**Two-axis XZ linear gantry for parcel handling**

**Who needs it and why**
- Integrators who move parcels between low and high shelves beside a conveyor.
- They want a ready-made upright positioner to bolt down, with their own gripper on it.

**What it must do**
- Travel: 2,900 mm along the floor axis, 1,500 mm upright.
- Payload: 15 kg at the tool face, gripper included.
- Speed 1 m/s and acceleration 3 m/s² on both axes.
- Repeatability: 0.1 mm once settled.
- The tool centre comes down to 320 mm above the bed or lower.
- The load stays up when power fails.

**Size and mass**
- At most 4.2 m long, 620 mm wide and 2.2 m high, motors and cables included.
- At most 100 kg in all.
- The floor axis keeps our range's rating: no more than 45 kg carried on its saddle, payload included.

**What it fits**
- A flat bed with nine pairs of M6 threads, 56 mm apart, every 400 mm. There is nothing to fix to overhead.
- Tool face: six M8 in two rows 90 mm apart, 28 mm pitch along the upright travel, and two 6 mm dowel holes 56 mm apart.
- 230 V single phase, 1.5 kW; the controls stand in a separate cabinet.

**Environment and service**
- Indoors, with cardboard dust.
- Guides are greased without taking anything off.
- Either belt, chain or screw is replaced with the upright left in place.

**Business**
- 150 a year.
- Middle price class: cost matters, but not ahead of reach and uptime.

---

**What the loads really are**

The payload is modest; the height is what hurts. With nothing overhead, the upright is a mast held at its foot. I estimate 1.6 kg for the moving slider, so lifting needs 16.6 kg × (9.81 + 3) = 213 N, plus about 22 N of friction. The whole upright with its saddle and payload comes to about 50 kg, so the floor axis needs 50 × 3 = 150 N, plus about 60 N of friction.

With the slider at the top, 3 m/s² puts about 140 N m on the saddle. An emergency stop at full motor force gives some eight times that, 1.1 kN m, and must size the joints. Their screws and the pocketed adapter plate have yet to be worked out against it, before release.

**A fixed mast with a slider on it**

One alternative is a mast that itself slides up and down. Profile and rail weigh about 13 kg, so the drive would lift 28 × 12.81 = 359 N before friction, and the guide would still need a tall stand. I let only a small slider climb.

The mast's length follows: 1,500 travel + 116 carriage + 30 for two buffers + 34 overrun = 1,680 mm. Everything under it is kept low, because it raises the lowest pick. Saddle top at 80, adapter plate 15, foot 90, buffer 15, overrun 20 and half the carriage, 58, put the tool centre at 278 mm.

**Belts, because a screw would whip**

A ball screw of 20 mm lead would turn at 3,000 rpm for 1 m/s. With a 22 mm root and 3.4 m between bearings it whips at about 520 rpm even with both ends clamped. So both axes use steel-corded AT5 belts, 40 mm wide.

The floor belt is tensioned to 1,300 N, above the drive's peak of 1,265 N, so neither run goes slack. The sum, 2,565 N, stays under the 2,800 N that the belt bears. A 25 mm belt would bear 1,750 N.

**Two motors, one drive layout**

Each axis has a 750 W servo of 2.39 N m and a 5:1 right-angle planetary gearbox. The floor pulley has 32 teeth, radius 25.5 mm: 2.39 × 5 × 0.9 / 0.0255 = 422 N rated against 210 needed. The upright pulley has 40 teeth, which leaves room for the guide between the belt's runs. It gives 337 N against 235. The motors turn at 1,875 and 1,500 rpm at full speed, within their 3,000.

The elbow earns its place in the width. In line on the mast, a 105 mm planetary stage, the motor's 35 mm shaft and its 118 mm body would bring the machine to about 635 mm; with the motors standing up it is 552.

The upright motor has a 3.2 N m brake, which holds 3.2 × 5 / 0.0318 = 503 N at the belt against 163 N of load. Both axes share shafts, 6203 bearings, couplings and coupling housings.

**Guides that keep a mast upright**

Any difference in height between the rails grows about sixteen times at the top of the mast (1,700 / 108), so the two size 20 floor rails stand 108 mm apart, with blocks 250 mm apart. The emergency stop puts about 1,100 / 0.25 / 2 = 2.2 kN on a block rated at 17.8 kN.

The upright axis has one size 20 rail inside the column, with two short blocks. The belt nearly fills the column's front slot, 40 in 42 mm, and helps keep dust off the rail.

**Long pieces extruded, the rest cut from stock**

The base is a 190 mm wide 6063 extrusion. Its section of about 2,050 mm² weighs 19.3 kg; in steel it would be 37 kg heavier and break the 100 kg limit. Rail seats, shoulders and ends are milled in one clamping, so the rails lie parallel without adjustment.

Column and cover are extrusions too. At 150 a year, casting tools for the blocks and plates don't repay themselves, so those are milled from 6061. That asks for open pockets and corner radii a cutter can reach. The flag, chain arm and chain tray are laser-cut and bent steel; the lids are flat aluminium sheet.

Adapter plate and gussets are pocketed to 4 and 2 mm skins, to keep the saddle's load near the 45 kg rating.

**A cover that the saddle passes under**

A full-length cover shields the floor rails. The saddle's two bars rise through slots beside it and carry the mast. At 15 N/m over 3,400 mm, with both ends held, the cover sags wL⁴/384EI = 3.3 mm (I = 22,400 mm⁴). The belt lies 7.6 mm below its underside. Two acetal pads on the saddle lift it where they pass.

**Ends of travel**

Limit switches trip 5 mm past the range on the floor axis and 2 mm past it on the upright. From 1 m/s, peak force stops the floor axis in 1² / (2 × 1,265 / 50) = 20 mm, a little more with the rotor's inertia; 55 mm remain before the buffers. The upright has 18 mm at the bottom and 12 at the top, for stops of about 12 and 9. The 6 and 3 mm left are used up by 6 and 3 ms of delay in switch and drive, so that delay must be worked out too, and the overrun lengthened if it is greater.

**Cables**

The upright's motor, signal and earth cables run through a chain of 100 mm bend radius beside the base, 12.5 diameters for the 8 mm motor cable. Switch leads gather in one box per axis. Motor, signal and switch cables end in plugs, so a motor or switch changes without rewiring.

**Assembly and service**

The floor axis's switches and rails go on first, then the saddle, idler fork and drive. The floor belt is tensioned before the end plate covers its screws. The upright is built separately and lowered onto a dowel and a diamond pin.

To change the floor belt, the end plate comes off and the cover slides out lengthwise; a window in the adapter plate then gives access to the belt clamp. The upright belt needs only the gripper, the slider and the head's lid off. Grease goes in through 8 mm holes in the profiles' walls.

**Check against the brief**

- Travel: met, 2,900 and 1,500 mm inside the limit switches.
- Payload, speed and acceleration: met by calculation for the drives, with the rated forces above; how far in front of the tool face the payload may hang is to be tested.
- Lowest tool centre: met, 278 mm.
- Load held without power: met by calculation, 503 N against 163.
- Size: met. Length is 3,750 mm with the chain's loop at the far end, width 552 and height 1,967.
- Mass: estimated at 85 to 91 kg, to be weighed.
- Load on the saddle: 3.5 (plates) + 17.5 (column) + 7 (drive) + 1.6 + 15 = 44.6 kg, but the cable chain and its cables hang on with up to 2 kg more. That makes up to 46.6 kg, a miss at full payload: the upright must lose at least 1.6 kg before release, and the whole is to be weighed.
- Repeatability: to be tested. The mast alone bends about 0.4 mm at the top under acceleration, its joints and blocks add to that, and it must settle. The encoders sit on the motors and can't see gearbox backlash, so precise stops should be approached from one side.
- Bed and tool face: met, with nine pairs of holes 56 mm apart every 400, six M8 at 90 × 28 mm and two 6 mm dowel holes 56 mm apart.
- Supply: met, 230 V single phase; at full speed and acceleration the motors give (210 + 235) × 1 / 0.9 = 494 W, against 1,500.
- Greasing and belt changes: met.
- Dust: to be tested, since the slots beside the cover stay open.
- Cost: not costed; parts and machining must be priced at 150 a year to show the middle price class.

There are three weak spots, and all stay open. The buffers are last stops: a full-speed run with a dead drive would crush them. The mast's joints could then fail, so before release the floor axis needs longer, damped stops that stay under the emergency stop's 25 m/s², and the upright's must be worked out too. The cover's drive end is held over only 17 mm. If it turns there, the sag grows to wL⁴/185EI = 6.9 mm, just 0.7 short of the belt, so its sag must be measured, and the drive plate given a longer seat if that end yields. The slider hangs on four M5 screws in a 15 × 17 mm pattern, so a gripper that reaches far out needs its own check. It could drop a parcel, and the belt's clamped ends leave the joint little room to grow, so before release the longest reach at which it holds in an emergency stop of either axis must be worked out and set as the gripper's limit. None of these changes is in the model yet: it still has the upright that is too heavy at full payload and the short buffers on both axes, and it sets no limit on the gripper's reach.

design.py (build123d, millimetres) builds the pieces and their assembly, and ends with product, the parts list, where each made piece names the folder of its shop programs. Its other words: bodies: what moves as one, the first standing still; joins: how the copies of a body hold; joints: a tree, each at 0 in the pose drawn; couples: gears, screws, belts and cables; cables: drawn only; order: each copy with the way it comes from, and how far; show: about six seconds of the product at work; stands: false if it is held, hung or bolted down; mounted: what a wall, door or bench holds; in_place: wound, tied or threaded where it sits; carries: the load of its use; yearly: how many are made in a year; spec: the ratings, loads, sizes and flows of such a product; drives: what moves each axis; tools: tool points with their payload. Part 1 of 3:

FILE: design.py
"""Two-axis XZ belt gantry: a covered base module that carries an upright module on its saddle."""

import math
from functools import cache
from typing import NamedTuple

from build123d import *


UP, DOWN, RIGHT, LEFT, REAR, FRONT = (0, 0, 1), (0, 0, -1), (1, 0, 0), (-1, 0, 0), (0, 1, 0), (0, -1, 0)
ON_FLOOR, HANGING = (Align.CENTER, Align.CENTER, Align.MIN), (Align.CENTER, Align.CENTER, Align.MAX)
BOTH = (-1, 1)

# ---------------------------------------------------------------- screws and their holes
PITCH = {3: 0.5, 4: 0.7, 5: 0.8, 6: 1, 8: 1.25}
CORE = {3: 2.5, 4: 3.3, 5: 4.2, 6: 5, 8: 6.8}
CLEARANCE = {3: 3.4, 4: 4.5, 5: 5.5, 6: 6.6, 8: 9}
COUNTERBORE = {4: 8, 5: 9.5, 6: 11, 8: 14}
CAP_HEAD = {4: (7, 3), 5: (8.5, 4), 6: (10, 5), 8: (13, 6)}  # ISO 4762: head, key
BUTTON_HEAD = {4: (7.6, 2.2, 2.5), 5: (9.5, 2.75, 3)}  # ISO 7380: head, height, key
SUNK_KEY = {3: 2, 4: 2.5, 5: 3, 6: 4}  # ISO 10642: key
SUNK_HEAD = 2.24  # ISO 10642: head over thread
RUN_OUT = 3  # pitches drilled below a blind thread
REAM_STOCK, REAM_RUN_OUT, JIG_DRILL_POINT = 0.2, 1, 118
DOWEL_D, DOWEL_L, DOWEL_DEPTH, DOWEL_CHAMFER = 6, 20, 10, 0.6
# Each pinned joint has a round dowel that places it and a diamond pin that clocks it; the relieved head lets the distance of the two holes differ by 0.12 either way
DIAMOND_D, DIAMOND_LAND, DIAMOND_FLANK = 5.95, 1, 30  # over the two lands, their width, and the slope of the four flats
DIAMOND_PRESS = 0.02  # its shank is p6 in H7, so that it keeps its clocking
CENTRING_D, CENTRING_BORE, CENTRING_L, CENTRING_DEPTH = 9, 6.4, 4, 2.1  # rings round two of the screws at each end of the column
CLINCH_D, CLINCH_H, CLINCH_HOLE, CLINCH_SHANK = 7.9, 2, 5.4, 0.9  # self-clinching nut M4
LEAD_IN, SMALL_LEAD_IN = 0.5, 0.3
SHEET, BEND_R = 2, 2
GROMMET_30, GROMMET_16, GROMMET_ROOM = (30, 24, 37, 2.2), (16, 12, 21, 2), 2  # hole, bore, flange, lip; the plugs pass through them


class Holes(NamedTuple):
    """Like holes in one face: kind, screw size or diameter, mouths, the face's normal, depth, counterbore depth."""

    kind: str
    size: float
    at: list
    out: tuple
    depth: float
    sink: float = 0


def grommet_seat(grommet, mouth, out, thickness):
    """A hole through a plate, and the recess round it that leaves a skin for the grommet's groove."""
    hole, _, flange, _ = grommet
    return Holes("drilled", hole, [mouth], out, thickness), Holes("drilled", flange + GROMMET_ROOM, [mouth], out, thickness - SHEET)


def four(a, b):
    return [(i * a, j * b) for i, j in ((-1, -1), (1, -1), (1, 1), (-1, 1))]


def square_on(circle):
    return four(*[circle / 2 / math.sqrt(2)] * 2)


def mirrored(half):
    """The outline whose right half is given, from the bottom up. A third number rounds a corner."""
    return half + [(-c[0], *c[1:]) for c in reversed(half)]


def oblong(x0, x1, y0, y1, r=0):
    return [(x0, y0, r), (x1, y0, r), (x1, y1, r), (x0, y1, r)]


# ---------------------------------------------------------------- axes
X_RANGE, Z_RANGE = (-2520, 380), (-957, 543)
# The buffers stand 60 beyond each end of X, 20 below Z and 14 above it. From full speed a drive at peak force stops X in 22, and Z in 12 downward and 9 upward.
X_PAST, Z_PAST = 5, 2  # so far beyond the range a limit switch trips
HOME_OFFSET = 80
PAYLOAD_KG, SPEED, ACCELERATION = 15, 1000, 3  # kg, mm/s, m/s2

# ---------------------------------------------------------------- size 20 profile rail and block
RAIL_W, RAIL_H, RAIL_WAIST, RAIL_PITCH = 20, 17.5, 14.6, 60
RAIL_HOLE, RAIL_SINK = 6, 8.5
SEAT_STOCK = 0.5  # left in the die on each rail's seat and shoulder, which are then milled
BLOCK_H, BLOCK_GAP, BLOCK_W, END_CAP_W = 30, 4.6, 44, 42.5
X_BLOCK, Z_BLOCK = (77.5, 50.5), (57.3, 31.9)  # standard and short: length over the end caps, and of the steel
X_BLOCK_THREADS, Z_BLOCK_THREADS = (Holes("plain", 5, [(x, y, BLOCK_H) for x, y in places], UP, 6) for places in (four(18, 16), [(0, -16), (0, 16)]))
X_NIPPLE_AT, Z_NIPPLE_AT = sum(X_BLOCK) / 4, sum(Z_BLOCK) / 4  # in the side of an end cap
NIPPLE_Z, NIPPLE_AF, NIPPLE_H, NIPPLE_THREAD, GREASE_HOLE = 23.5, 5.5, 2.5, 3.5, 8  # a needle nozzle reaches each through a hole in the profile's wall


def grease_ports(along):
    """A block has a port in each side of both end caps; only the one that takes the nipple is pierced."""
    return [Holes("plain", 4, [(s * along, out[1] * END_CAP_W / 2, NIPPLE_Z) for s in BOTH], out, NIPPLE_THREAD + 1) for out in (FRONT, REAR)]


# ---------------------------------------------------------------- AT5 belt, pulleys and clamp
BELT_W, BELT_PITCH = 40, 5
BELT_BACK, BELT_LAND, TOOTH_H, TOOTH_TIP, TOOTH_FLANK = 0.9, 0.6, 1.2, 2.5, 25  # from the cords outward and inward
X_TEETH, Z_TEETH = 32, 40
X_PITCH_R, Z_PITCH_R = (n * BELT_PITCH / math.tau for n in (X_TEETH, Z_TEETH))
X_FLANGE_D, Z_FLANGE_D, WHEEL_W, WHEEL_FACE = 54, 66, 47, 42
GROOVE_H, GROOVE_W, GROOVE_FLANK = 1.25, 2.6, 30
X_CLAMP_L, Z_CLAMP_L, CLAMP_W, CLAMP_T, CLAMP_FLANK, CLAMP_R, CLAMP_PLAY = 92, 112, 62, 9, 6, 5, 0.1
# Each belt end lies in nine grooves (X) or, beyond the neck, in eight (Z); a belt maker's clamp plate holds the whole rated pull by seven
X_GROOVES, Z_GROOVES = ([(k + 0.5) * BELT_PITCH for k in grooves] for grooves in (range(9), range(3, 11)))
CLAMP_SCREWS = [(k * 35, s * 25.5) for s in BOTH for k in (-1, 0, 1)]
BELT_ABOVE_LAND = BELT_LAND + BELT_BACK
X_CLAMP_OUTLINE, Z_CLAMP_OUTLINE = (oblong(-length / 2, length / 2, -CLAMP_W / 2, CLAMP_W / 2, CLAMP_R) for length in (X_CLAMP_L, Z_CLAMP_L))


def clamp_seat(length, middle=0):
    along, across = length / 2 + CLAMP_PLAY, CLAMP_W / 2 + CLAMP_PLAY
    return oblong(middle - along, middle + along, -across, across, CLAMP_R - 0.5)


X_CLAMP_HOLES, Z_CLAMP_HOLES = (Holes(kind, 4, [(x, y, CLAMP_FLANK) for x, y in CLAMP_SCREWS], UP, CLAMP_FLANK) for kind in ("clear", "countersunk"))
CAP_T, CAP_LEG, CAP_CHANNEL = 5, CLAMP_T + BELT_ABOVE_LAND - CLAMP_FLANK, BELT_W + 2 * CLAMP_PLAY
CAP_HOLES = Holes("countersunk", 4, [(x, y, CAP_T) for x, y in CLAMP_SCREWS], UP, CAP_T + CAP_LEG)
NECK_L, NECK_W, NECK_R, NECK_ENTRY, NECK_SCREWS = 26, 28, 5, 14, four(7.5, 8.5)  # the Z clamp's neck carries the slider
NECK_TOP = CLAMP_T + BELT_ABOVE_LAND + NECK_ENTRY
NECK_OUTLINE = oblong(-NECK_L / 2, NECK_L / 2, -NECK_W / 2, NECK_W / 2, NECK_R)
NECK_SEAT = oblong(-NECK_L / 2 - CLAMP_PLAY, NECK_L / 2 + CLAMP_PLAY, -NECK_W / 2 - CLAMP_PLAY, NECK_W / 2 + CLAMP_PLAY, NECK_R - 0.5)
NECK_THREADS = Holes("tapped", 5, [(x, y, NECK_TOP) for x, y in NECK_SCREWS], UP, 12)

# ---------------------------------------------------------------- drive, alike on both axes: z along the shaft, y up
BLOCK_SIDE = 120  # across the pulley housing, idler fork, foot, column and head
HALF = BLOCK_SIDE / 2
POCKET_W, POCKET_R = 60, 10
BEARING_6203, BEARING_6202 = (17, 24.4, 24.9, 40, 12), (15, 21.4, 21.9, 35, 11)  # bore, inner ring, seal, outside, width
SHAFT_D, BORE_D, BEARING_W = BEARING_6203[0], BEARING_6203[3], BEARING_6203[4]
SPIGOT_L, SPIGOT_BORE, SPIGOT_PLAY = 15, 34, 0.04  # long spigots bring the bearings close to the pulley
BEARING_FLOAT = 0.2  # end play, so that the cap never pinches the two bearings
BEARING_CAP_SPIGOT = SPIGOT_L - BEARING_FLOAT
BEARING_OUT = HALF - SPIGOT_L
BEARING_IN = BEARING_OUT - BEARING_W
COLLAR_D, SHAFT_END, SEAT_PRESS, HUB_PLAY = 22, 137, 0.01, 0.02
KEY_W, KEY_DEPTH, KEY_HUB_DEPTH, PULLEY_KEY_L, COUPLING_KEY_L, COUPLING_KEY_Z = 5, 3, 2.3, 32, 16, 126  # DIN 6885
KEYWAYS = [(0, PULLEY_KEY_L), (COUPLING_KEY_Z, COUPLING_KEY_L)]
SPACER_BORE, PULLEY_BORE = 17.1, 17.02  # both pass over a bearing seat
BEARING_CAP_D, BEARING_CAP_T = 62, 4
CAP_SCREWS = square_on(50)
BEARING_CAP_HOLES = Holes("countersunk", 4, [(x, y, -BEARING_CAP_T) for x, y in CAP_SCREWS], DOWN, BEARING_CAP_T)
BELL_SIDE, BELL_L, BELL_FLANGE, BELL_R = 70, 118, 22, 2
BELL_OUTLINE = oblong(-BELL_SIDE / 2, BELL_SIDE / 2, -BELL_SIDE / 2, BELL_SIDE / 2, BELL_R)
BELL_REBATE, BELL_REBATE_R = 12, 9.5
BELL_BORE, BELL_FLOOR, BELL_PILOT, BELL_PILOT_L = 45, 10, 46, 4
BELL_SCREWS, PLATE_SCREWS = four(29, 29), four(18.5, 29.5)
COUPLING_D, COUPLING_Z, HUB_L, JAW_L, HUB_SCREW = 40, 118, 19.5, 16, (13, 6)
COUPLING_END = COUPLING_Z + 2 * HUB_L + JAW_L
BELL_HOLES = Holes("clear", 5, [(x, y, BELL_FLANGE) for x, y in BELL_SCREWS], UP, BELL_FLANGE)
BELL_THREADS = Holes("tapped", 5, [(x, y, BELL_L) for x, y in PLATE_SCREWS], UP, 10)
BELL_KEY_HOLES = Holes("drilled", 9, [(HUB_SCREW[0], BELL_SIDE / 2, COUPLING_Z + HUB_SCREW[1] - HALF), (-HUB_SCREW[0], BELL_SIDE / 2, COUPLING_END - HUB_SCREW[1] - HALF)], REAR, 23)
CLIP_T, CLIP_W, CLIP_REACH, CLIP_Z = 1.2, 10, 12, 60
CLIP_HOLE = Holes("clear", 4, [(CLIP_REACH, 0, 2 * CLIP_T)], UP, 2 * CLIP_T)
BELL_CLIP_THREAD = Holes("tapped", 4, [(BELL_SIDE / 2, 0, CLIP_Z)], RIGHT, 7)
GEAR_PLATE_T, GEAR_PLATE_SPIGOT = 12, 2
GEARBOX_D, GEARBOX_SPIGOT, GEARBOX_SCREWS = 60, 40, square_on(52)  # round output face of a size 60 planetary gearbox
GEARBOX_SHAFT_D, GEARBOX_SHAFT_L, RATIO, EFFICIENCY = 14, 35, 5, 0.9
GEARBOX_THREADS = Holes("plain", 5, [(x, y, 0) for x, y in GEARBOX_SCREWS], DOWN, 12)
GEAR_PLATE_HOLES = Holes("clear", 5, [(x, y, GEAR_PLATE_T) for x, y in PLATE_SCREWS], UP, GEAR_PLATE_T)
GEAR_PLATE_SINKS = Holes("counterbored", 5, [(x, y, -GEAR_PLATE_SPIGOT) for x, y in GEARBOX_SCREWS], DOWN, GEAR_PLATE_T + GEAR_PLATE_SPIGOT, 7.5)
GEARBOX_Z = HALF + BELL_L + GEAR_PLATE_T
ELBOW_Z, ELBOW_UNDER, ELBOW_BEVEL, RING_D, RING_L, STAGE_SEAMS = 135, 19, 8, 64, 10, (18, 42)
FILL_PLUG_Z, FILL_PLUG_D, FILL_PLUG_SINK, FILL_PLUG_KEY = 58, 10, 1.5, 4  # the grease plug, sunk into the planetary stage
THROAT_SIDE, THROAT_FROM, FLANGE_FROM, FLANGE_TOP = 72, 22, 70, 88
ELBOW = Plane(origin=(0, 0, ELBOW_Z), x_dir=RIGHT, z_dir=REAR)  # the gearbox's input axis
OUTPUT_D, PINION_D, BEVEL_FACE, INPUT_HUB_D, INPUT_HUB, INPUT_SCREW = 17, 12, (10, 16), 36, (48, 80), (13.5, 75)
SERVO_SIDE, SERVO_SPIGOT, SERVO_SHAFT_D, SERVO_SHAFT_L, SERVO_SCREWS = 80, 70, 19, 35, square_on(90)  # face of an 80 frame servo
FLANGE_THREADS = Holes("plain", 5, [(x, y, FLANGE_TOP - FLANGE_FROM) for x, y in SERVO_SCREWS], UP, 12)
X_MOTOR_L, Z_MOTOR_L, MOTOR_FLANGE, ENCODER_D, ENCODER_L = 88, 118, 8, 70, 16
ROTOR_D, ROTOR, MOTOR_SHAFT_END = 44, (12, 52), 60
MOTOR_RATED, MOTOR_PEAK = 2.39, 7.16  # N m
MOTOR_HOLES = Holes("clear", 5, [(x, y, MOTOR_FLANGE) for x, y in SERVO_SCREWS], UP, MOTOR_FLANGE)
MOTOR_SOCKET_OUT, MOTOR_SOCKET_DROP, MOTOR_PLUG_L = 53, 44, 36

# ---------------------------------------------------------------- idler, alike on both axes: z along the shaft, x the way it is drawn
IDLER_SHAFT_D, IDLER_SHAFT_L, IDLER_BORE, IDLER_BEARING_W = BEARING_6202[0] - 0.01, 118, BEARING_6202[3] - 0.02, BEARING_6202[4]  # the outer rings turn, so they are the tight ones: N7
IDLER_BEARING_IN = WHEEL_W / 2 - IDLER_BEARING_W
INTERNAL_CIRCLIP_T = 1.5  # ring thickness
INTERNAL_CIRCLIP_LUG = 5.4  # height of the lugs, across the ring
INTERNAL_CIRCLIP_B = 3.4  # ring's width opposite the gap
INTERNAL_CIRCLIP_HOLE = 2.5  # plier holes
INTERNAL_CIRCLIP_GROOVE = 37  # groove diameter
INTERNAL_CIRCLIP_GAP = 6.8  # gap between the lugs, fitted
CIRCLIP_GROOVE_W = 1.6  # DIN 472 for a 35 bore
IDLER_SPACER_D, IDLER_SPACER_BORE, IDLER_SPACER_L = 20, 15.1, 6.4
SLOT_R, SLOT_SLACK, SLOT_TIGHT = 7.55, 8, 8
TENSION_AT, TENSION_REACH, SINK_M6 = 40, 50, 7
IDLER_SHAFT_THREADS = Holes("tapped through", 6, [(BEARING_6202[0] / 2, 0, s * TENSION_AT) for s in BOTH], RIGHT, BEARING_6202[0])
BUFFER_D, BUFFER_H, BUFFER_STUD, BUFFER_AT, BUFFER_THREAD = 20, 15, 12, 40, 14

# ---------------------------------------------------------------- switch box, plugs and in-line sockets
BOX_L, BOX_W, BOX_H, BOX_OUTLET, BOX_PORTS, BOX_SCREWS = 110, 30, 18, -29, (-4, 14, 32), (-48, 48)
BOX_HOLES = Holes("counterbored", 4, [(x, 0, BOX_H) for x in BOX_SCREWS], UP, BOX_H, 5)
SWITCH_PLUG_D, SWITCH_PLUG_L, SWITCH_PLUG_REACH = 10, 26, 6.5
SIGNAL_PLUG_TURN, SIGNAL_PLUG_ARM, PLUG_REACH, SOCKET_DEPTH = 18, 29, 8.5, 9
SOCKET_D, SOCKET_FRONT, SOCKET_BACK, SOCKET_TAIL = 20, 24, 18, 31  # from the middle of its clip: to its mouth, to its cord grip, and to the cable
PIN_SLEEVE_T = 0.8  # round the male contacts of a motor socket
SOCKET_CLIP_T, SOCKET_CLIP_W, SOCKET_CLIP_REACH = 1.4, 12, 18
SOCKET_CLIP_HOLE = Holes("clear", 5, [(SOCKET_CLIP_REACH, 0, 2 * SOCKET_CLIP_T)], UP, 2 * SOCKET_CLIP_T)

# ---------------------------------------------------------------- base: y along it
BASE_W, BASE_H, WALL_H, PLATE_T, BASE_END = 190, 72, 47, 20, 3515
BASE_L, SIDE = BASE_END - PLATE_T, BASE_W / 2
EDGE, GROOVE_Z, SIDE_GROOVE = 3, (17.5, 22.5), 3
FLOOR_T, WALL_T, SEAT_Z, RAIL_X, SHOULDER_Z, SHOULDER_X, BEAD_X, BEAD_Z = 5, 6, 10, 54, 14, 76, 82, 33
# Too long for the shop's router, the base is ordered with both rail seats, both shoulders and both ends milled in one clamping on the extruder's long-bed mill:
# seats level within 0.03, shoulders parallel within 0.025, ends square within 0.1; the section is the milled one
DATUM_X = RAIL_X + RAIL_W / 2
BASE_SECTION = mirrored([
    (SIDE - EDGE, 0, 1), (SIDE, EDGE, 1), (SIDE, GROOVE_Z[0], 0.5), (SIDE - SIDE_GROOVE, GROOVE_Z[0], 0.5), (SIDE - SIDE_GROOVE, GROOVE_Z[1], 0.5),
    (SIDE, GROOVE_Z[1], 0.5), (SIDE, WALL_H - EDGE, 1), (SIDE - EDGE, WALL_H, 1), (BEAD_X, WALL_H, 1), (BEAD_X, BEAD_Z, 1), (SIDE - WALL_T, BEAD_Z, 0.5),
    (SIDE - WALL_T, FLOOR_T, 2), (SHOULDER_X, FLOOR_T, 2), (SHOULDER_X, SHOULDER_Z, 1), (DATUM_X, SHOULDER_Z, 0.5), (DATUM_X, SEAT_Z, 0.4),
    (RAIL_X - 12, SEAT_Z, 1), (RAIL_X - 14, FLOOR_T, 2)])
END_SCREWS = [(s * x, z) for s in BOTH for x, z in ((70, 7), (88, 39.5))]
X_AXIS_Z, X_IDLER_Y, X_DRIVE_Y = 36, PLATE_T + TENSION_REACH, 3595
X_RAIL_L, X_RAIL_Y, X_RAIL_HOLES = 3380, 1815, 57
BED_X, BED_FIRST, BED_PITCH, BED_PAIRS = 28, 150, 400, 9  # M6 into the bed
COVER_FLAT, COVER_EDGE, COVER_EDGE_Z, COVER_LIP_Z, COVER_T = 48, 76, 64.5, 57.5, 2
HEM_IN, HEM_OUT, HEM_Z, HEM_T, BULB_T, HEM_PLAY = 61.5, 70, 51, 2.5, 5, 1.5  # the lips step in and down to a bulb, which holds the sag to 3 mm
COVER_SCREW_X, COVER_SCREW_Y, RIB_W, RIB_Z = 38, 15, 10, 65
COVER_GAP = 1.5  # the cover butts on the end plate and stands clear of the pulley housing
COVER_L = BASE_L + PLATE_T - COVER_GAP
COVER_SECTION = mirrored([
    (COVER_SCREW_X - RIB_W / 2, BASE_H - COVER_T, 1), (COVER_SCREW_X - RIB_W / 2, RIB_Z, 0.5), (COVER_SCREW_X + RIB_W / 2, RIB_Z, 0.5),
    (COVER_SCREW_X + RIB_W / 2, BASE_H - COVER_T, 1), (COVER_FLAT - 0.3, BASE_H - COVER_T, 2), (COVER_EDGE - COVER_T, COVER_EDGE_Z - 1.5, 1),
    (COVER_EDGE - COVER_T, COVER_LIP_Z + HEM_T, 1), (HEM_OUT - HEM_T, COVER_LIP_Z + HEM_T, 1), (HEM_OUT - HEM_T, HEM_Z + BULB_T, 1),
    (HEM_IN, HEM_Z + BULB_T, 1), (HEM_IN, HEM_Z, 1), (HEM_OUT, HEM_Z, 1), (HEM_OUT, COVER_LIP_Z, 1),
    (COVER_EDGE, COVER_LIP_Z, 1), (COVER_EDGE, COVER_EDGE_Z, 2), (COVER_FLAT, BASE_H, 4)])
COVER_HOLES = Holes("countersunk", 5, [(s * COVER_SCREW_X, y, BASE_H) for y in (COVER_SCREW_Y, BASE_L + PLATE_T / 2) for s in BOTH], UP, BASE_H - RIB_Z)
SKIRT = [(SIDE - EDGE, 0), (SIDE, EDGE), (SIDE, WALL_H - EDGE)]
END_PLATE_R = 10  # its lower corners are blended
END_PLATE_OUTLINE = mirrored([(SIDE, 0, END_PLATE_R), SKIRT[-1], (COVER_EDGE, COVER_EDGE_Z, 2), (COVER_FLAT, BASE_H, 4)])
BEVEL_L, BEVEL_ANGLE = 15, 20
GROOVE_WIDTH = GROOVE_Z[1] - GROOVE_Z[0]
END_PLATE_NOTCHES = Holes("drilled", GROOVE_WIDTH, [(s * (SIDE - SIDE_GROOVE + GROOVE_WIDTH / 2), 0, sum(GROOVE_Z) / 2) for s in BOTH], FRONT, PLATE_T)  # the walls' grooves run out through it
END_PLATE_HOLES = Holes("counterbored", 5, [(x, 0, z) for x, z in END_SCREWS], FRONT, PLATE_T, 5.5)

FORK_L, FORK_H, FORK_BRIDGE = 95, RIB_Z - SEAT_Z, 12
FORK_GAP = oblong(-POCKET_W / 2, POCKET_W / 2, FORK_BRIDGE, FORK_L + POCKET_R, POCKET_R)
FORK_AXIS_Z, X_BUFFER_Z = X_AXIS_Z - SEAT_Z, 46
FORK_SLOT = oblong(TENSION_REACH - SLOT_TIGHT - SLOT_R, TENSION_REACH + SLOT_SLACK + SLOT_R, FORK_AXIS_Z - SLOT_R, FORK_AXIS_Z + SLOT_R, SLOT_R)
FORK_SCREWS, FORK_DOWELS = [(s * 52, y) for y in (10, 83) for s in BOTH], [(s * 52, 25) for s in BOTH]  # dowel and diamond pin both bear along the belt's pull
FORK_DOWEL_HOLES = Holes("reamed", DOWEL_D, [(x, y, 0) for x, y in FORK_DOWELS], DOWN, DOWEL_DEPTH)
FORK_HOLES = Holes("counterbored", 6, [(x, y, FORK_H) for x, y in FORK_SCREWS], UP, FORK_H, 9)
FORK_COVER_THREADS = Holes("tapped", 5, [(s * COVER_SCREW_X, COVER_SCREW_Y, FORK_H) for s in BOTH], UP, 11)
FORK_TENSION_HOLES = Holes("counterbored", 6, [(s * TENSION_AT, 0, FORK_AXIS_Z) for s in BOTH], FRONT, TENSION_REACH - SLOT_TIGHT, SINK_M6)
FORK_BUFFER_THREADS = Holes("tapped", 6, [(s * BUFFER_AT, FORK_L, X_BUFFER_Z - SEAT_Z) for s in BOTH], REAR, BUFFER_THREAD)

WINDOW_W, WINDOW_Z, WINDOW_R = 50, 7, 6.5  # for the belt
COVER_RAMP = 1.5  # on the front edge; it lifts the cover's ribs as they slide home
HEM_WAY = [(COVER_EDGE, COVER_LIP_Z - 1), (HEM_OUT + HEM_PLAY, COVER_LIP_Z - 1), (HEM_OUT + HEM_PLAY, HEM_Z - 3, 4.5), (HEM_IN - HEM_PLAY, HEM_Z - 3, 4.5), (HEM_IN - HEM_PLAY, RIB_Z)]
DRIVE_PLATE_OUTLINE = mirrored(SKIRT + HEM_WAY + [(WINDOW_W / 2, RIB_Z), (WINDOW_W / 2, WINDOW_Z, WINDOW_R)])
HOUSING_SCREWS, HOUSING_DOWELS = four(52, 20), [(s * 52, 0) for s in BOTH]
DRIVE_PLATE_GROMMET_SEAT = grommet_seat(GROMMET_16, (-78, 0, 23), FRONT, PLATE_T)  # the switches' leads leave the base here
DRIVE_PLATE_HOLES = Holes("counterbored", 5, [(x, PLATE_T, z) for x, z in END_SCREWS], REAR, PLATE_T, END_PLATE_HOLES.sink)
DRIVE_PLATE_HOUSING_HOLES = Holes("counterbored", 6, [(x, 0, X_AXIS_Z + z) for x, z in HOUSING_SCREWS], FRONT, PLATE_T, 6.5)
DRIVE_PLATE_DOWELS = Holes("reamed", DOWEL_D, [(x, PLATE_T, X_AXIS_Z + z) for x, z in HOUSING_DOWELS], REAR, DOWEL_DEPTH + 1)
DRIVE_PLATE_BASE_DOWELS = Holes("reamed", DOWEL_D, [(s * RAIL_X, 0, SEAT_Z / 2) for s in BOTH], FRONT, DOWEL_DEPTH)
DRIVE_PLATE_BUFFER_THREADS = Holes("tapped through", 6, [(s * BUFFER_AT, 0, X_BUFFER_Z) for s in BOTH], FRONT, PLATE_T)
DRIVE_PLATE_COVER_THREADS = Holes("tapped", 5, [(s * COVER_SCREW_X, PLATE_T / 2, RIB_Z) for s in BOTH], UP, FORK_COVER_THREADS.depth)

HOUSING_H, HOUSING_FRONT, HOUSING_BACK = 70, BASE_END + PLATE_T - X_DRIVE_Y, 55
HOUSING_POCKET, HOUSING_FLOOR = oblong(-POCKET_W / 2, POCKET_W / 2, HOUSING_FRONT - POCKET_R, 32, POCKET_R), -30
LID_W, LID_INSET, LID_R = 96, 2, 3
LID_SCREWS = [(s * 40, y) for y in (HOUSING_FRONT + 12, HOUSING_BACK - 12) for s in BOTH]
LID_OUTLINE = oblong(-LID_W / 2, LID_W / 2, HOUSING_FRONT, HOUSING_BACK - LID_INSET, LID_R)
LID_HOLES = Holes("clear", 4, [(x, y, SHEET) for x, y in LID_SCREWS], UP, SHEET)
X_BOX_Z, X_SOCKET_AT = 18, (14, -4)  # the switch box, and the screw of the motor socket's clip, on the rear face
HOUSING_THREADS = Holes("tapped", 6, [(x, HOUSING_FRONT, z) for x, z in HOUSING_SCREWS], FRONT, 14)
HOUSING_DOWEL_HOLES = Holes("reamed", DOWEL_D, [(x, HOUSING_FRONT, z) for x, z in HOUSING_DOWELS], FRONT, DOWEL_DEPTH)
HOUSING_LID_THREADS = Holes("tapped", 4, [(x, y, HOUSING_H / 2) for x, y in LID_SCREWS], UP, 8)
HOUSING_BOX_THREADS = Holes("tapped", 4, [(x, HOUSING_BACK, X_BOX_Z) for x in BOX_SCREWS], REAR, 9)
HOUSING_CLIP_THREAD = Holes("tapped", 5, [(X_SOCKET_AT[0], HOUSING_BACK, X_SOCKET_AT[1])], REAR, 8)


def drive_threads(y, z):
    """The threads for coupling housing and bearing cap round a drive shaft at y, z."""
    return (Holes("tapped", 5, [(HALF, y + a, z + b) for a, b in BELL_SCREWS], RIGHT, 10),
            Holes("tapped", 4, [(-HALF, y + a, z + b) for a, b in CAP_SCREWS], LEFT, 10))


# ---------------------------------------------------------------- switches: inductive with a flag on X, magnetic in a T-slot on Z
SWITCH_SIDE, SWITCH_L, SWITCH_SPOT, SWITCH_SCREWS, SWITCH_GAP = 8, 40, 4, (8, 28), 1.5
FLAG_L, FLAG_FOOT, FLAG_H, FLAG_SCREWS, SWITCH_BELOW = 70, 19, 18, [(-25, -12), (25, -12)], 12  # it covers the switch all the way into the buffer
FLAG_HOLES = Holes("clear", 4, [(x, y, -SHEET) for x, y in FLAG_SCREWS], DOWN, SHEET)
SWITCH_THREADS = Holes("plain", 3, [(x, 0, 0) for x in SWITCH_SCREWS], DOWN, SWITCH_SIDE)
T_SLOT_MOUTH, T_SLOT_W, T_SLOT_LIP, T_SLOT_DEPTH = 5.2, 6.6, 2, 5  # the T-slot of air cylinders, for their drop-in switches
SLOT_SWITCH_L, SLOT_SWITCH_H, SLOT_SWITCH_SCREW = 30, 4.8, 20
MAGNET_L, MAGNET_W, MAGNET_T, MAGNET_SCREWS = 40, 10, 3, (-10, 10)
MAGNET_HOLES = Holes("countersunk", 3, [(x, 0, MAGNET_T) for x in MAGNET_SCREWS], UP, MAGNET_T)

# ---------------------------------------------------------------- saddle: x along the travel, z up from the blocks
SADDLE_Y, SADDLE_L, SADDLE_W, SADDLE_TOP = 2885, 350, 200, 80
BLOCKS_TOP = SEAT_Z + BLOCK_H
SADDLE_H, SADDLE_DECK, WING_UNDER, WING_FROM, BAR_FROM = SADDLE_TOP - BLOCKS_TOP, 15.5, 8.5, 80, 78
SADDLE_SECTION = mirrored([(WING_FROM, 0), (WING_FROM, WING_UNDER), (SADDLE_W / 2, WING_UNDER), (SADDLE_W / 2, SADDLE_H), (BAR_FROM, SADDLE_H), (BAR_FROM, SADDLE_DECK)])
HEM_GROOVE, HEM_FLOOR = (HEM_IN - HEM_PLAY, HEM_OUT + HEM_PLAY), HEM_Z - HEM_PLAY - BLOCKS_TOP  # the cover's bulbs run in two grooves
BLOCK_DATUM, BLOCK_SHOULDER = RAIL_X + BLOCK_W / 2, 2.5  # the two blocks on the drives' side are pushed against it
BAR_MID = (BAR_FROM + SADDLE_W / 2) / 2
X_BLOCKS = four(125, RAIL_X)
X_CLAMP_AT = 25 * BELT_PITCH  # behind the column, where a key reaches it
X_CLAMP_SEAT = clamp_seat(X_CLAMP_L, X_CLAMP_AT)
X_CLAMP_Z = X_AXIS_Z + X_PITCH_R - BELT_LAND - CLAMP_T - BLOCKS_TOP
X_FLAG_Y = SIDE - WALL_T - SWITCH_SIDE - SWITCH_GAP
ADAPTER_SCREWS, SPARE_THREAD, ADAPTER_DOWEL = (-130, -75, 162), -163, 13
PAD_L, PAD_W, PAD_H, PAD_R, PAD_RAMP, PAD_SCREWS = 150, 16, 9, 5, 2, (-50, 50)  # one under each rib carries the cover where it sags
PAD_OUTLINE = oblong(-PAD_L / 2, PAD_L / 2, -PAD_W / 2, PAD_W / 2, PAD_R)
PAD_HOLES = Holes("counterbored", 4, [(x, 0, PAD_H) for x in PAD_SCREWS], UP, PAD_H, 5.5)
SADDLE_BLOCK_HOLES = Holes("counterbored", 5, [(x + a, y + b, SADDLE_DECK) for x, y in X_BLOCKS for a, b, _ in X_BLOCK_THREADS.at], UP, SADDLE_DECK, 11)
SADDLE_THREADS = Holes("tapped", 8, [(x, s * BAR_MID, SADDLE_H) for s in BOTH for x in (SPARE_THREAD, *ADAPTER_SCREWS)], UP, 16)
SADDLE_DOWELS = Holes("reamed", DOWEL_D, [(ADAPTER_DOWEL, s * BAR_MID, SADDLE_H) for s in BOTH], UP, DOWEL_DEPTH)
SADDLE_CLAMP_THREADS = Holes("tapped through", 4, [(X_CLAMP_AT + x, y, X_CLAMP_Z) for x, y in CLAMP_SCREWS], UP, X_CLAMP_Z)
SADDLE_PAD_THREADS = Holes("tapped through", 4, [(x, s * COVER_SCREW_X, SADDLE_DECK) for s in BOTH for x in PAD_SCREWS], UP, SADDLE_DECK)
SADDLE_FLAG_THREADS = Holes("tapped", 4, [(x, X_FLAG_Y + y, 0) for x, y in FLAG_SCREWS], DOWN, HEM_FLOOR)
X_NIPPLES = [(x - math.copysign(X_NIPPLE_AT, x), y + math.copysign(END_CAP_W / 2, y)) for x, y in X_BLOCKS]
X_TRIP = X_PAST + FLAG_L / 2
X_SWITCHES = [SADDLE_Y + X_RANGE[0] - X_TRIP, SADDLE_Y + X_RANGE[1] + X_TRIP - HOME_OFFSET, SADDLE_Y + X_RANGE[1] + X_TRIP]

# ---------------------------------------------------------------- cable chain and tray, on the far side of the base
TRAY_Y, TRAY_Z, TRAY_L, TRAY_W, TRAY_WALL, TRAY_LIP, TRAY_SCREW_Z = 2030, 5, 1650, 52, 33, 14, 24
TRAY_SCREWS = [30 + k * 355 for k in range(5)]
CHAIN_X, CHAIN_W, CHAIN_INNER_W, CHAIN_H, CHAIN_END_FLOOR, CHAIN_END_SCREWS = -121, 41, 25, 35, 4, [(-6, 12), (6, 12)]
CHAIN_R, CHAIN_PITCH, CHAIN_LINKS = 100, 46, 42  # it bends the motor cable at 12.5 diameters; its upper run stands out 1570 at most, of the 1750 that it carries
CHAIN_FIXED_Y, CHAIN_MOVING_Y = 2050, 3120
CHAIN_LOW, CHAIN_HIGH = TRAY_Z + SHEET, TRAY_Z + SHEET + 2 * CHAIN_R
CHAIN_BEND_Y = CHAIN_PITCH + (CHAIN_FIXED_Y + CHAIN_MOVING_Y + CHAIN_LINKS * CHAIN_PITCH - math.pi * CHAIN_R) / 2
CHAIN_END_HOLES = Holes("clear", 4, [(x, y, CHAIN_END_FLOOR) for x, y in CHAIN_END_SCREWS], UP, CHAIN_END_FLOOR)
TRAY_HOLES = Holes("clear", 4, [(-SHEET, y, TRAY_SCREW_Z) for y in TRAY_SCREWS], LEFT, SHEET)
TRAY_NUT_HOLES = Holes("drilled", CLINCH_HOLE, [(CHAIN_X + SIDE + x, CHAIN_FIXED_Y - TRAY_Y + y, 0) for x, y in CHAIN_END_SCREWS], DOWN, SHEET)
MOTOR_CABLE_D, SIGNAL_CABLE_D, EARTH_CABLE_D, LEAD_D = 8, 5, 3.6, 3
MOTOR_LANE, SIGNAL_LANE, EARTH_LANE = 0, -8, 8  # across the chain
COMB_L, COMB_TEETH, COMB_TOOTH_W = 10, (SIGNAL_LANE, MOTOR_LANE, EARTH_LANE), 4  # each cable is tied to a tooth at both ends of the chain
EARTH_Y, EARTH_Z, COLUMN_EARTH_AT = (1600, 1995), 30, (-89, 120)  # for the cabinet's earth lead, and for the two ends of the bond to the column
EARTH_WASHER_D, EARTH_WASHER_T, EARTH_BORE, LUG_T, LUG_L, LUG_BARREL_D, LUG_BARREL_L = 8, 1, 4.3, 1.6, 14, 4.2, 7
BASE_EARTH_THREADS = Holes("tapped through", 4, [(-SIDE, y - PLATE_T, EARTH_Z) for y in EARTH_Y], LEFT, WALL_T)
LUG_HOLE = Holes("drilled", EARTH_BORE, [(0, 0, LUG_T)], UP, LUG_T)
Z_SOCKETS_Y, Z_SOCKETS_SCREW_Z = (1920, 1740), 11  # the clips of the Z axis's motor and signal sockets


def rail_holes(count):
    return [(k - (count - 1) / 2) * RAIL_PITCH for k in range(count)]


BASE_RAIL_THREADS = Holes("tapped through", 5, [(s * RAIL_X, X_RAIL_Y - PLATE_T + y, SEAT_Z) for s in BOTH for y in rail_holes(X_RAIL_HOLES)], UP, SEAT_Z)
BASE_SWITCH_HOLES = Holes("countersunk", 3, [(-SIDE, y - PLATE_T + a, BLOCKS_TOP - SWITCH_BELOW) for y in X_SWITCHES for a in SWITCH_SCREWS], LEFT, WALL_T)
BASE_HOLES = [
    BASE_RAIL_THREADS,
    Holes("tapped through", 6, [(x, y, SEAT_Z) for x, y in FORK_SCREWS], UP, SEAT_Z),
    Holes("reamed", DOWEL_D, [(x, y, SEAT_Z) for x, y in FORK_DOWELS], UP, SEAT_Z),
    Holes("clear", 6, [(s * BED_X, BED_FIRST + k * BED_PITCH, FLOOR_T) for s in BOTH for k in range(BED_PAIRS)], UP, FLOOR_T),
    Holes("tapped", 5, [(x, 0, z) for x, z in END_SCREWS], FRONT, 13),
    Holes("tapped", 5, [(x, BASE_L, z) for x, z in END_SCREWS], REAR, 13),
    Holes("reamed to the point", DOWEL_D, [(x, BASE_L, z) for x, _, z in DRIVE_PLATE_BASE_DOWELS.at], REAR, DOWEL_DEPTH + 1),
    BASE_SWITCH_HOLES,
    Holes("tapped through", 4, [(-SIDE, TRAY_Y - PLATE_T + y, TRAY_Z + TRAY_SCREW_Z) for y in TRAY_SCREWS], LEFT, WALL_T),
    Holes("tapped through", 5, [(-SIDE, y - PLATE_T, Z_SOCKETS_SCREW_Z) for y in Z_SOCKETS_Y], LEFT, WALL_T),
    BASE_EARTH_THREADS,
    # The left blocks are greased at the near end of the range, the right ones at the far end
    *[Holes("drilled", GREASE_HOLE, [(out[0] * SIDE, SADDLE_Y + end + x - PLATE_T, SEAT_Z + NIPPLE_Z) for x, _ in X_NIPPLES[:2]], out, SIDE - BEAD_X) for out, end in zip((LEFT, RIGHT), X_RANGE)],
]

# ---------------------------------------------------------------- column: its centre is the origin, the slider faces -y
COLUMN_X, COLUMN_Y, ADAPTER_T, FOOT_H, COLUMN_L, HEAD_H, CORNER_R = 40, 2900, 15, 90, 1680, 100, 2
FOOT_Z = SADDLE_TOP + ADAPTER_T
COLUMN_Z = FOOT_Z + FOOT_H
HEAD_Z = COLUMN_Z + COLUMN_L
Z_AXIS_Y, Z_DRIVE_H, Z_IDLER_H, SLIDER_Z = -22, 55, 50, 1235
SLOT_HALF = BELT_W / 2 + 1
COLUMN_WALL, LIP_Y, WEB_Y, Z_SEAT_Y, Z_SEAT_T, Z_BOSS_W, Z_SHOULDER_H, Z_SEAT_PLAY = 2.2, -52, -3, -4, 7, 12, 3, 0.3
PORT_X, PORT_Y, PORT_W, PORT_R, STRUT_X = 39, 53, 12, 5, 24  # screw ribs and struts
PORT_CORE = 3  # the ribs are cored 1 a side under the tap drill, so threads and ring seats take their places from one jig's bushes and not from the die
T_SLOT_Y, DUCT_Y, DUCT_W, DUCT_MOUTH, DUCT_H = -40, -12, 4, 2.7, 3.5  # in the left face: the switches' slot, and a dovetail into which the top one's lead is pressed
INNER, PORT_FACE, WEB_BACK, Z_RAW_DATUM = HALF - COLUMN_WALL, PORT_Y - PORT_W / 2, WEB_Y + COLUMN_WALL, RAIL_W / 2 - SEAT_STOCK
PORT_IN, PORT_OUT, SEAT_HALF = PORT_X - PORT_W / 2, PORT_X + PORT_W / 2, RAIL_W / 2 + Z_SEAT_PLAY + COLUMN_WALL
Z_SEAT = (-RAIL_W / 2 - Z_SEAT_PLAY, RAIL_W / 2)  # as milled; the rail is pushed against its right shoulder


def backing(y, width, depth):
    """The inside of the column's wall, where it steps round a groove."""
    half, x = width / 2 + COLUMN_WALL, INNER - depth
    return [(INNER, y + half, 1), (x, y + half, 1), (x, y - half, 1), (INNER, y - half, 1)]


def column_half(inside=(), outside=()):
    """From the rail's seat round the front to the rear corner, with what the side wall has inside and outside."""
    return [(Z_RAW_DATUM, Z_SEAT_Y - SEAT_STOCK, 0.4), (Z_RAW_DATUM, Z_SEAT_Y - Z_SHOULDER_H, 0.4), (SEAT_HALF, Z_SEAT_Y - Z_SHOULDER_H, 0.5), (SEAT_HALF, WEB_Y, 1),
            (INNER, WEB_Y, 1), *inside, (INNER, -INNER, 1), (PORT_OUT, -INNER, 1), (PORT_OUT, -PORT_FACE, PORT_R), (PORT_IN, -PORT_FACE, PORT_R), (PORT_IN, -INNER, 1),
            (SLOT_HALF + COLUMN_WALL, -INNER, 1), (SLOT_HALF + COLUMN_WALL, LIP_Y, 1), (SLOT_HALF, LIP_Y, 1), (SLOT_HALF, -HALF, 1),
            (HALF, -HALF, CORNER_R), *outside, (HALF, HALF, CORNER_R)]


def groove(y, flank):
    """A groove in the side wall, from one flank's corners: depth, width, radius."""
    return [(HALF - depth, y + s * width / 2, r) for s in BOTH for depth, width, r in flank[::-s]]


T_SLOT = groove(T_SLOT_Y, [(0, T_SLOT_MOUTH, 0.4), (T_SLOT_LIP, T_SLOT_MOUTH, 0.3), (T_SLOT_LIP, T_SLOT_W, 0.3), (T_SLOT_DEPTH, T_SLOT_W, 0.4)])
DUCT = groove(DUCT_Y, [(0, DUCT_MOUTH, 0.5), (DUCT_H, DUCT_W, 0.5)])
LEFT_HALF = column_half(backing(DUCT_Y, DUCT_W, DUCT_H) + backing(T_SLOT_Y, T_SLOT_W, T_SLOT_DEPTH), T_SLOT + DUCT)
COLUMN_SECTION = column_half() + mirrored(LEFT_HALF)[len(LEFT_HALF):]
BELT_VOID = mirrored([(Z_BOSS_W / 2, Z_SEAT_Y + Z_SEAT_T, 1), (Z_BOSS_W / 2, WEB_BACK, 1), (STRUT_X, WEB_BACK, 1), (PORT_IN, PORT_FACE, 2), (PORT_IN, INNER, 1)])
SIDE_VOID = [(STRUT_X + COLUMN_WALL, WEB_BACK, 1), (INNER, WEB_BACK, 1), (INNER, INNER, 1), (PORT_OUT, INNER, 1), (PORT_OUT, PORT_FACE, PORT_R), (PORT_IN + COLUMN_WALL, PORT_FACE, 1)]
COLUMN_VOIDS = [BELT_VOID, SIDE_VOID, mirrored(SIDE_VOID)[len(SIDE_VOID):]]
PORTS = four(PORT_X, PORT_Y)
FOOT_RING_SEATS, HEAD_RING_SEATS, *COLUMN_RING_SEATS = (
    Holes(kind, CENTRING_D, [(x, y, z) for x, y in PORTS[::2]], out, CENTRING_DEPTH)
    for kind, z, out in (("reamed", FOOT_H, UP), ("reamed", 0, DOWN), ("reamed to the point", 0, DOWN), ("reamed to the point", COLUMN_L, UP)))
Z_RAIL_L, Z_RAIL_HOLES = 1676, 28
Z_BLOCKS_TOP = Z_SEAT_Y - BLOCK_H
Z_BLOCKS = (-29, 29)
Z_NIPPLES = [x - math.copysign(Z_NIPPLE_AT, x) for x in Z_BLOCKS]
MAGNET_REACH = 19  # so far ahead of its end the magnet's field works a switch of 2.5 mT
Z_TRIP = Z_PAST + MAGNET_L / 2 + MAGNET_REACH
Z_SWITCHES = [SLIDER_Z + Z_RANGE[0] - Z_TRIP, SLIDER_Z + Z_RANGE[0] - Z_TRIP + HOME_OFFSET, SLIDER_Z + Z_RANGE[1] + Z_TRIP]
COLUMN_TIES, FOOT_TIES = [(s * PORT_X, z) for z in (140, 215, 290) for s in BOTH], [(s * 22, 14) for s in BOTH]  # above the adapter
COLUMN_RAIL_THREADS = Holes("tapped through", 5, [(0, Z_SEAT_Y, COLUMN_L / 2 + z) for z in rail_holes(Z_RAIL_HOLES)], FRONT, Z_SEAT_T)
COLUMN_HOLES = [
    COLUMN_RAIL_THREADS,
    *COLUMN_RING_SEATS,
    Holes("tapped", 6, [(x, y, 0) for x, y in PORTS], DOWN, 20),
    Holes("tapped", 6, [(x, y, COLUMN_L) for x, y in PORTS], UP, 20),
    Holes("tapped through", 6, [(x, HALF, z - FOOT_H) for x, z in COLUMN_TIES], REAR, HALF - PORT_FACE),
    Holes("drilled", GREASE_HOLE, [(-HALF, Z_SEAT_Y - NIPPLE_Z, SLIDER_Z + z - COLUMN_Z) for z in Z_NIPPLES], LEFT, COLUMN_WALL),
]

END_BLOCK_OUTLINE = oblong(-HALF, HALF, -HALF, HALF, CORNER_R)
GUIDE_R = 34.5  # the pocket's floor is a half round, which leads the end of a new belt round the pulley
WHEEL_POCKET = oblong(-POCKET_W / 2, POCKET_W / 2, Z_AXIS_Y - GUIDE_R, Z_AXIS_Y + GUIDE_R, POCKET_R)
FOOT_HOLLOWS, FOOT_HOLLOW_DEPTH = [oblong(-55, 55, 19, 45, POCKET_R), oblong(-30, 30, 19, 55, POCKET_R)], 67  # for lightness
HEAD_BLOCK_H, HEAD_WALL = HEAD_H - SHEET, 3.5  # the idler's pocket is open at the top, under a lid
HEAD_POCKET = oblong(-POCKET_W / 2, POCKET_W / 2, HEAD_WALL - HALF, HALF - HEAD_WALL, POCKET_R)
HEAD_HOLLOW, HEAD_HOLLOW_DEPTH = oblong(HEAD_WALL - HALF, HALF - HEAD_WALL, -9, 44, POCKET_R), 95
HEAD_LID_SCREWS = four(52, 52)
HEAD_LID_HOLES = Holes("clear", 4, [(x, y, SHEET) for x, y in HEAD_LID_SCREWS], UP, SHEET)
Z_BUFFER_Y, END_BLOCK_GRIP = -36, 43
FOOT_SCREWS, FOOT_DOWELS = [(s * 42, y) for y in (-32, 28) for s in BOTH], [(0, s * 40) for s in BOTH]
FOOT_HOLES = Holes("counterbored", 6, [(x, y, 0) for x, y in PORTS], DOWN, FOOT_H, FOOT_H - END_BLOCK_GRIP)
FOOT_THREADS = Holes("tapped", 8, [(x, y, 0) for x, y in FOOT_SCREWS], DOWN, 16)
FOOT_DOWEL_HOLES = Holes("reamed", DOWEL_D, [(x, y, 0) for x, y in FOOT_DOWELS], DOWN, DOWEL_DEPTH)
FOOT_BUFFER_THREADS = Holes("tapped", 6, [(s * BUFFER_AT, Z_BUFFER_Y, FOOT_H) for s in BOTH], UP, BUFFER_THREAD)
FOOT_TIE_THREADS = Holes("tapped", 6, [(x, HALF, z) for x, z in FOOT_TIES], REAR, 14)

HEAD_SLOT = oblong(Z_AXIS_Y - SLOT_R, Z_AXIS_Y + SLOT_R, Z_IDLER_H - SLOT_SLACK - SLOT_R, Z_IDLER_H + SLOT_TIGHT + SLOT_R, SLOT_R)
HEAD_HOLES = Holes("counterbored", 6, [(x, y, HEAD_BLOCK_H) for x, y in PORTS], UP, HEAD_BLOCK_H, HEAD_BLOCK_H - END_BLOCK_GRIP)
HEAD_TENSION_HOLES = Holes("counterbored", 6, [(s * TENSION_AT, Z_AXIS_Y, HEAD_BLOCK_H) for s in BOTH], UP, HEAD_BLOCK_H - Z_IDLER_H - SLOT_TIGHT, SINK_M6)
HEAD_LID_THREADS = Holes("tapped", 4, [(x, y, HEAD_BLOCK_H) for x, y in HEAD_LID_SCREWS], UP, 8)
HEAD_BUFFER_THREADS = Holes("tapped", 6, [(s * BUFFER_AT, Z_BUFFER_Y, 0) for s in BOTH], DOWN, BUFFER_THREAD)

# ---------------------------------------------------------------- carriage and slider: x along the travel, z out from the blocks
CARRIAGE_L, CARRIAGE_W, CARRIAGE_T = 116, 96, 12  # as long as its two blocks
POST_L, POST_W, POST_H = 6, 20, 9  # at each corner, so that the whole face of a buffer is met
Z_BLOCK_DATUM = BLOCK_W / 2  # both blocks are pushed against a shoulder on the right, so that they stand in line
Z_CLAMP_Z, Z_CLAMP_SEAT = Z_BLOCKS_TOP - Z_AXIS_Y + Z_PITCH_R - BELT_LAND - CLAMP_T, clamp_seat(Z_CLAMP_L)
MAGNET_Z = Z_BLOCKS_TOP - T_SLOT_Y
CARRIAGE_OUTLINE = oblong(-CARRIAGE_L / 2, CARRIAGE_L / 2, -CARRIAGE_W / 2, CARRIAGE_W / 2, CORNER_R)
CARRIAGE_BLOCK_HOLES = Holes("counterbored", 5, [(x + a, b, CARRIAGE_T) for x in Z_BLOCKS for a, b, _ in Z_BLOCK_THREADS.at], UP, CARRIAGE_T, 7)
CARRIAGE_CLAMP_THREADS = Holes("tapped through", 4, [(x, y, Z_CLAMP_Z) for x, y in CLAMP_SCREWS], UP, Z_CLAMP_Z + BLOCK_SHOULDER)
CARRIAGE_MAGNET_THREADS = Holes("tapped", 3, [(x, CARRIAGE_W / 2, MAGNET_Z) for x in MAGNET_SCREWS], REAR, 7)
SLIDER_L, SLIDER_T, TONGUE_H, TONGUE_END_H = 85, 20, 7, 5
TONGUE_OUTLINE = oblong(-Z_CLAMP_L / 2, Z_CLAMP_L / 2, -BELT_W / 2, BELT_W / 2, CORNER_R)  # its ends lie inside the slot
SLIDER_FACE = TONGUE_H + SLIDER_T
SLIDER_OUTLINE = oblong(-SLIDER_L / 2, SLIDER_L / 2, -HALF, HALF, CORNER_R)
SLIDER_HOLES = Holes("counterbored", 5, [(x, y, SLIDER_FACE) for x, y in NECK_SCREWS], UP, SLIDER_FACE - NECK_ENTRY, 6)
TOOL_THREADS = Holes("tapped", 8, [(k * 28, s * 45, SLIDER_FACE) for s in BOTH for k in (-1, 0, 1)], UP, 13)  # tool face
TOOL_DOWELS = Holes("reamed", DOWEL_D, [(s * 28, 0, SLIDER_FACE) for s in BOTH], UP, DOWEL_DEPTH)

# ---------------------------------------------------------------- adapter plate, back plate and gussets
ADAPTER_FRONT = -150  # from the saddle's middle
BACK_T, BACK_H, BACK_TOP_LEFT = 8, 315, -80
BACK_Y = COLUMN_Y + HALF
GUSSET_T, GUSSET_FOOT, GUSSET_TOP, GUSSETS_X, GUSSET_SCREWS_Z = 12, 65, 50, (-71, 91), (55, 110, 210, 265)
GUSSET_SCREWS_Y, CABLE_HOLE_AT = (15, 50), (34, 40)
GUSSET_GROMMET_SEAT = grommet_seat(GROMMET_30, (-GUSSET_T / 2, *CABLE_HOLE_AT), LEFT, GUSSET_T)
Z_BOX_AT, BACK_GROMMET_SEAT = (-40, 185), grommet_seat(GROMMET_16, (-36, BACK_T, 290), REAR, BACK_T)  # the switch box on the rear face, and the way for its leads
ADAPTER_OUTLINE = oblong(-SADDLE_W / 2, SADDLE_W / 2, ADAPTER_FRONT, SADDLE_L / 2, CORNER_R)
BACK_OUTLINE = [(-SADDLE_W / 2, 0), (SADDLE_W / 2, 0), (SADDLE_W / 2, BACK_H, CORNER_R), (BACK_TOP_LEFT, BACK_H, CORNER_R)]
GUSSET_OUTLINE = [(0, 0), (GUSSET_FOOT, 0), (GUSSET_TOP, BACK_H, CORNER_R), (0, BACK_H)]
ADAPTER_SKIN, GUSSET_SKIN, RELIEF_R = 4, 2, 8
ADAPTER_POCKETS = [oblong(-74, 74, -143, -52, RELIEF_R), oblong(-74, -26, -44, 68, RELIEF_R), oblong(8, 72, -18, 48, RELIEF_R)]
GUSSET_POCKET = oblong(18, 45, 66, BACK_H - 8, RELIEF_R)
BACK_WINDOW = oblong(COLUMN_X - 29, COLUMN_X + 29, 30, BACK_H - 12, RELIEF_R)
CLAMP_WINDOW = oblong(-35, 35, BACK_Y + BACK_T - SADDLE_Y, SADDLE_L / 2 + 2 * RELIEF_R, RELIEF_R)  # the X belt is changed through it with the column in place
ADAPTER_HOLES = Holes("counterbored", 8, [(s * BAR_MID, y, ADAPTER_T) for s in BOTH for y in ADAPTER_SCREWS], UP, ADAPTER_T, 8.5)
ADAPTER_FOOT_HOLES = Holes("counterbored", 8, [(COLUMN_X + x, COLUMN_Y - SADDLE_Y + y, 0) for x, y in FOOT_SCREWS], DOWN, ADAPTER_T, ADAPTER_HOLES.sink)
ADAPTER_GUSSET_HOLES = Holes("counterbored", 6, [(x, BACK_Y + BACK_T - SADDLE_Y + y, 0) for x in GUSSETS_X for y in GUSSET_SCREWS_Y], DOWN, ADAPTER_T, 6.5)
ADAPTER_DOWEL_HOLES = Holes("reamed through", DOWEL_D, [(s * BAR_MID, ADAPTER_DOWEL, ADAPTER_T) for s in BOTH] + [(COLUMN_X + x, COLUMN_Y - SADDLE_Y + y, ADAPTER_T) for x, y in FOOT_DOWELS], UP, ADAPTER_T)
ADAPTER_EARTH_THREAD = Holes("tapped", 4, [(*COLUMN_EARTH_AT, ADAPTER_T)], UP, 8)
BACK_GUSSET_HOLES = Holes("countersunk", 6, [(x, 0, z) for x in GUSSETS_X for z in GUSSET_SCREWS_Z], FRONT, BACK_T)
BACK_TIE_HOLES = Holes("clear", 6, [(COLUMN_X + x, BACK_T, z) for x, z in FOOT_TIES + COLUMN_TIES], REAR, BACK_T)
GUSSET_FRONT_THREADS = Holes("tapped", 6, [(0, 0, z) for z in GUSSET_SCREWS_Z], FRONT, 12)
GUSSET_FOOT_THREADS = Holes("tapped", 6, [(0, y, 0) for y in GUSSET_SCREWS_Y], DOWN, 14)
BACK_BOX_THREADS = Holes("tapped through", 4, [(Z_BOX_AT[0], BACK_T, Z_BOX_AT[1] + z) for z in BOX_SCREWS], REAR, BACK_T)

# ---------------------------------------------------------------- chain arm: an angle on the left gusset, with the outside of its bend on the y axis
ARM_AT = (GUSSETS_X[0] - GUSSET_T / 2, BACK_Y + BACK_T, CHAIN_HIGH)
ARM_L, ARM_LEG, ARM_WEB_L, ARM_WEB_H, ARM_SHELF_FROM, ARM_SHELF_W, ARM_R = 190, 14, 62, 40, 135, 66, 4
ARM_WEB = [(0, ARM_WEB_H, ARM_R), (ARM_WEB_L, ARM_WEB_H, ARM_R), (ARM_L, ARM_LEG, ARM_R)]  # each leg's free edge: along the bend, and away from it
ARM_SHELF = [(0, ARM_LEG, ARM_R), (ARM_SHELF_FROM, ARM_LEG, 2 * ARM_R), (ARM_SHELF_FROM, ARM_SHELF_W, ARM_R), (ARM_L, ARM_SHELF_W, ARM_R)]
ARM_SCREWS = [(y, below) for y in (9, 52) for below in (14, 32)]
ARM_HOLES = Holes("clear", 4, [(-SHEET, y, -below) for y, below in ARM_SCREWS], LEFT, SHEET)
ARM_NUT_HOLES = Holes("drilled", CLINCH_HOLE, [(CHAIN_X - ARM_AT[0] + x, CHAIN_MOVING_Y - ARM_AT[1] + y, -SHEET) for x, y in CHAIN_END_SCREWS], DOWN, SHEET)
GUSSET_ARM_THREADS = Holes("tapped", 4, [(-GUSSET_T / 2, y, CHAIN_HIGH - FOOT_Z - below) for y, below in ARM_SCREWS], LEFT, 7.5)


# ================================================================ features that many pieces share
def face_of(corners):
    """A sketch of an outline with its rounded corners."""
    with BuildSketch() as face:
        Polygon(*[c[:2] for c in corners], align=None)
        for x, y, *radius in corners:
            if radius and radius[0]:
                fillet(face.vertices().sort_by_distance((x, y, 0))[0], radius[0])
    return face.sketch


def cut(*patterns):
    """Cuts patterns of holes into the part that is being built."""
    for kind, size, at, out, depth, sink in patterns:
        with Locations(*[Plane(origin=p, z_dir=out) for p in at]):
            if kind == "tapped":
                CounterBoreHole(CORE[size] / 2, size / 2, depth, depth + RUN_OUT * PITCH[size])
            elif kind in ("reamed", "reamed to the point"):
                drilled = (size - REAM_STOCK) / 2
                CounterSinkHole(size / 2, size / 2 + SMALL_LEAD_IN, depth, 90)
                if kind == "reamed":
                    Cylinder(drilled, depth + REAM_RUN_OUT, align=HANGING, mode=Mode.SUBTRACT)
                else:
                    with Locations((0, 0, -depth)):
                        Cone(0, drilled, drilled / math.tan(math.radians(JIG_DRILL_POINT / 2)), align=HANGING, mode=Mode.SUBTRACT)
            elif kind == "counterbored":
                CounterBoreHole(CLEARANCE[size] / 2, COUNTERBORE[size] / 2, sink, depth)
            elif kind == "countersunk":
                CounterSinkHole(CLEARANCE[size] / 2, SUNK_HEAD * size / 2, depth, 90)
            else:
                Cylinder((CLEARANCE[size] if kind == "clear" else size) / 2, depth, align=HANGING, mode=Mode.SUBTRACT)
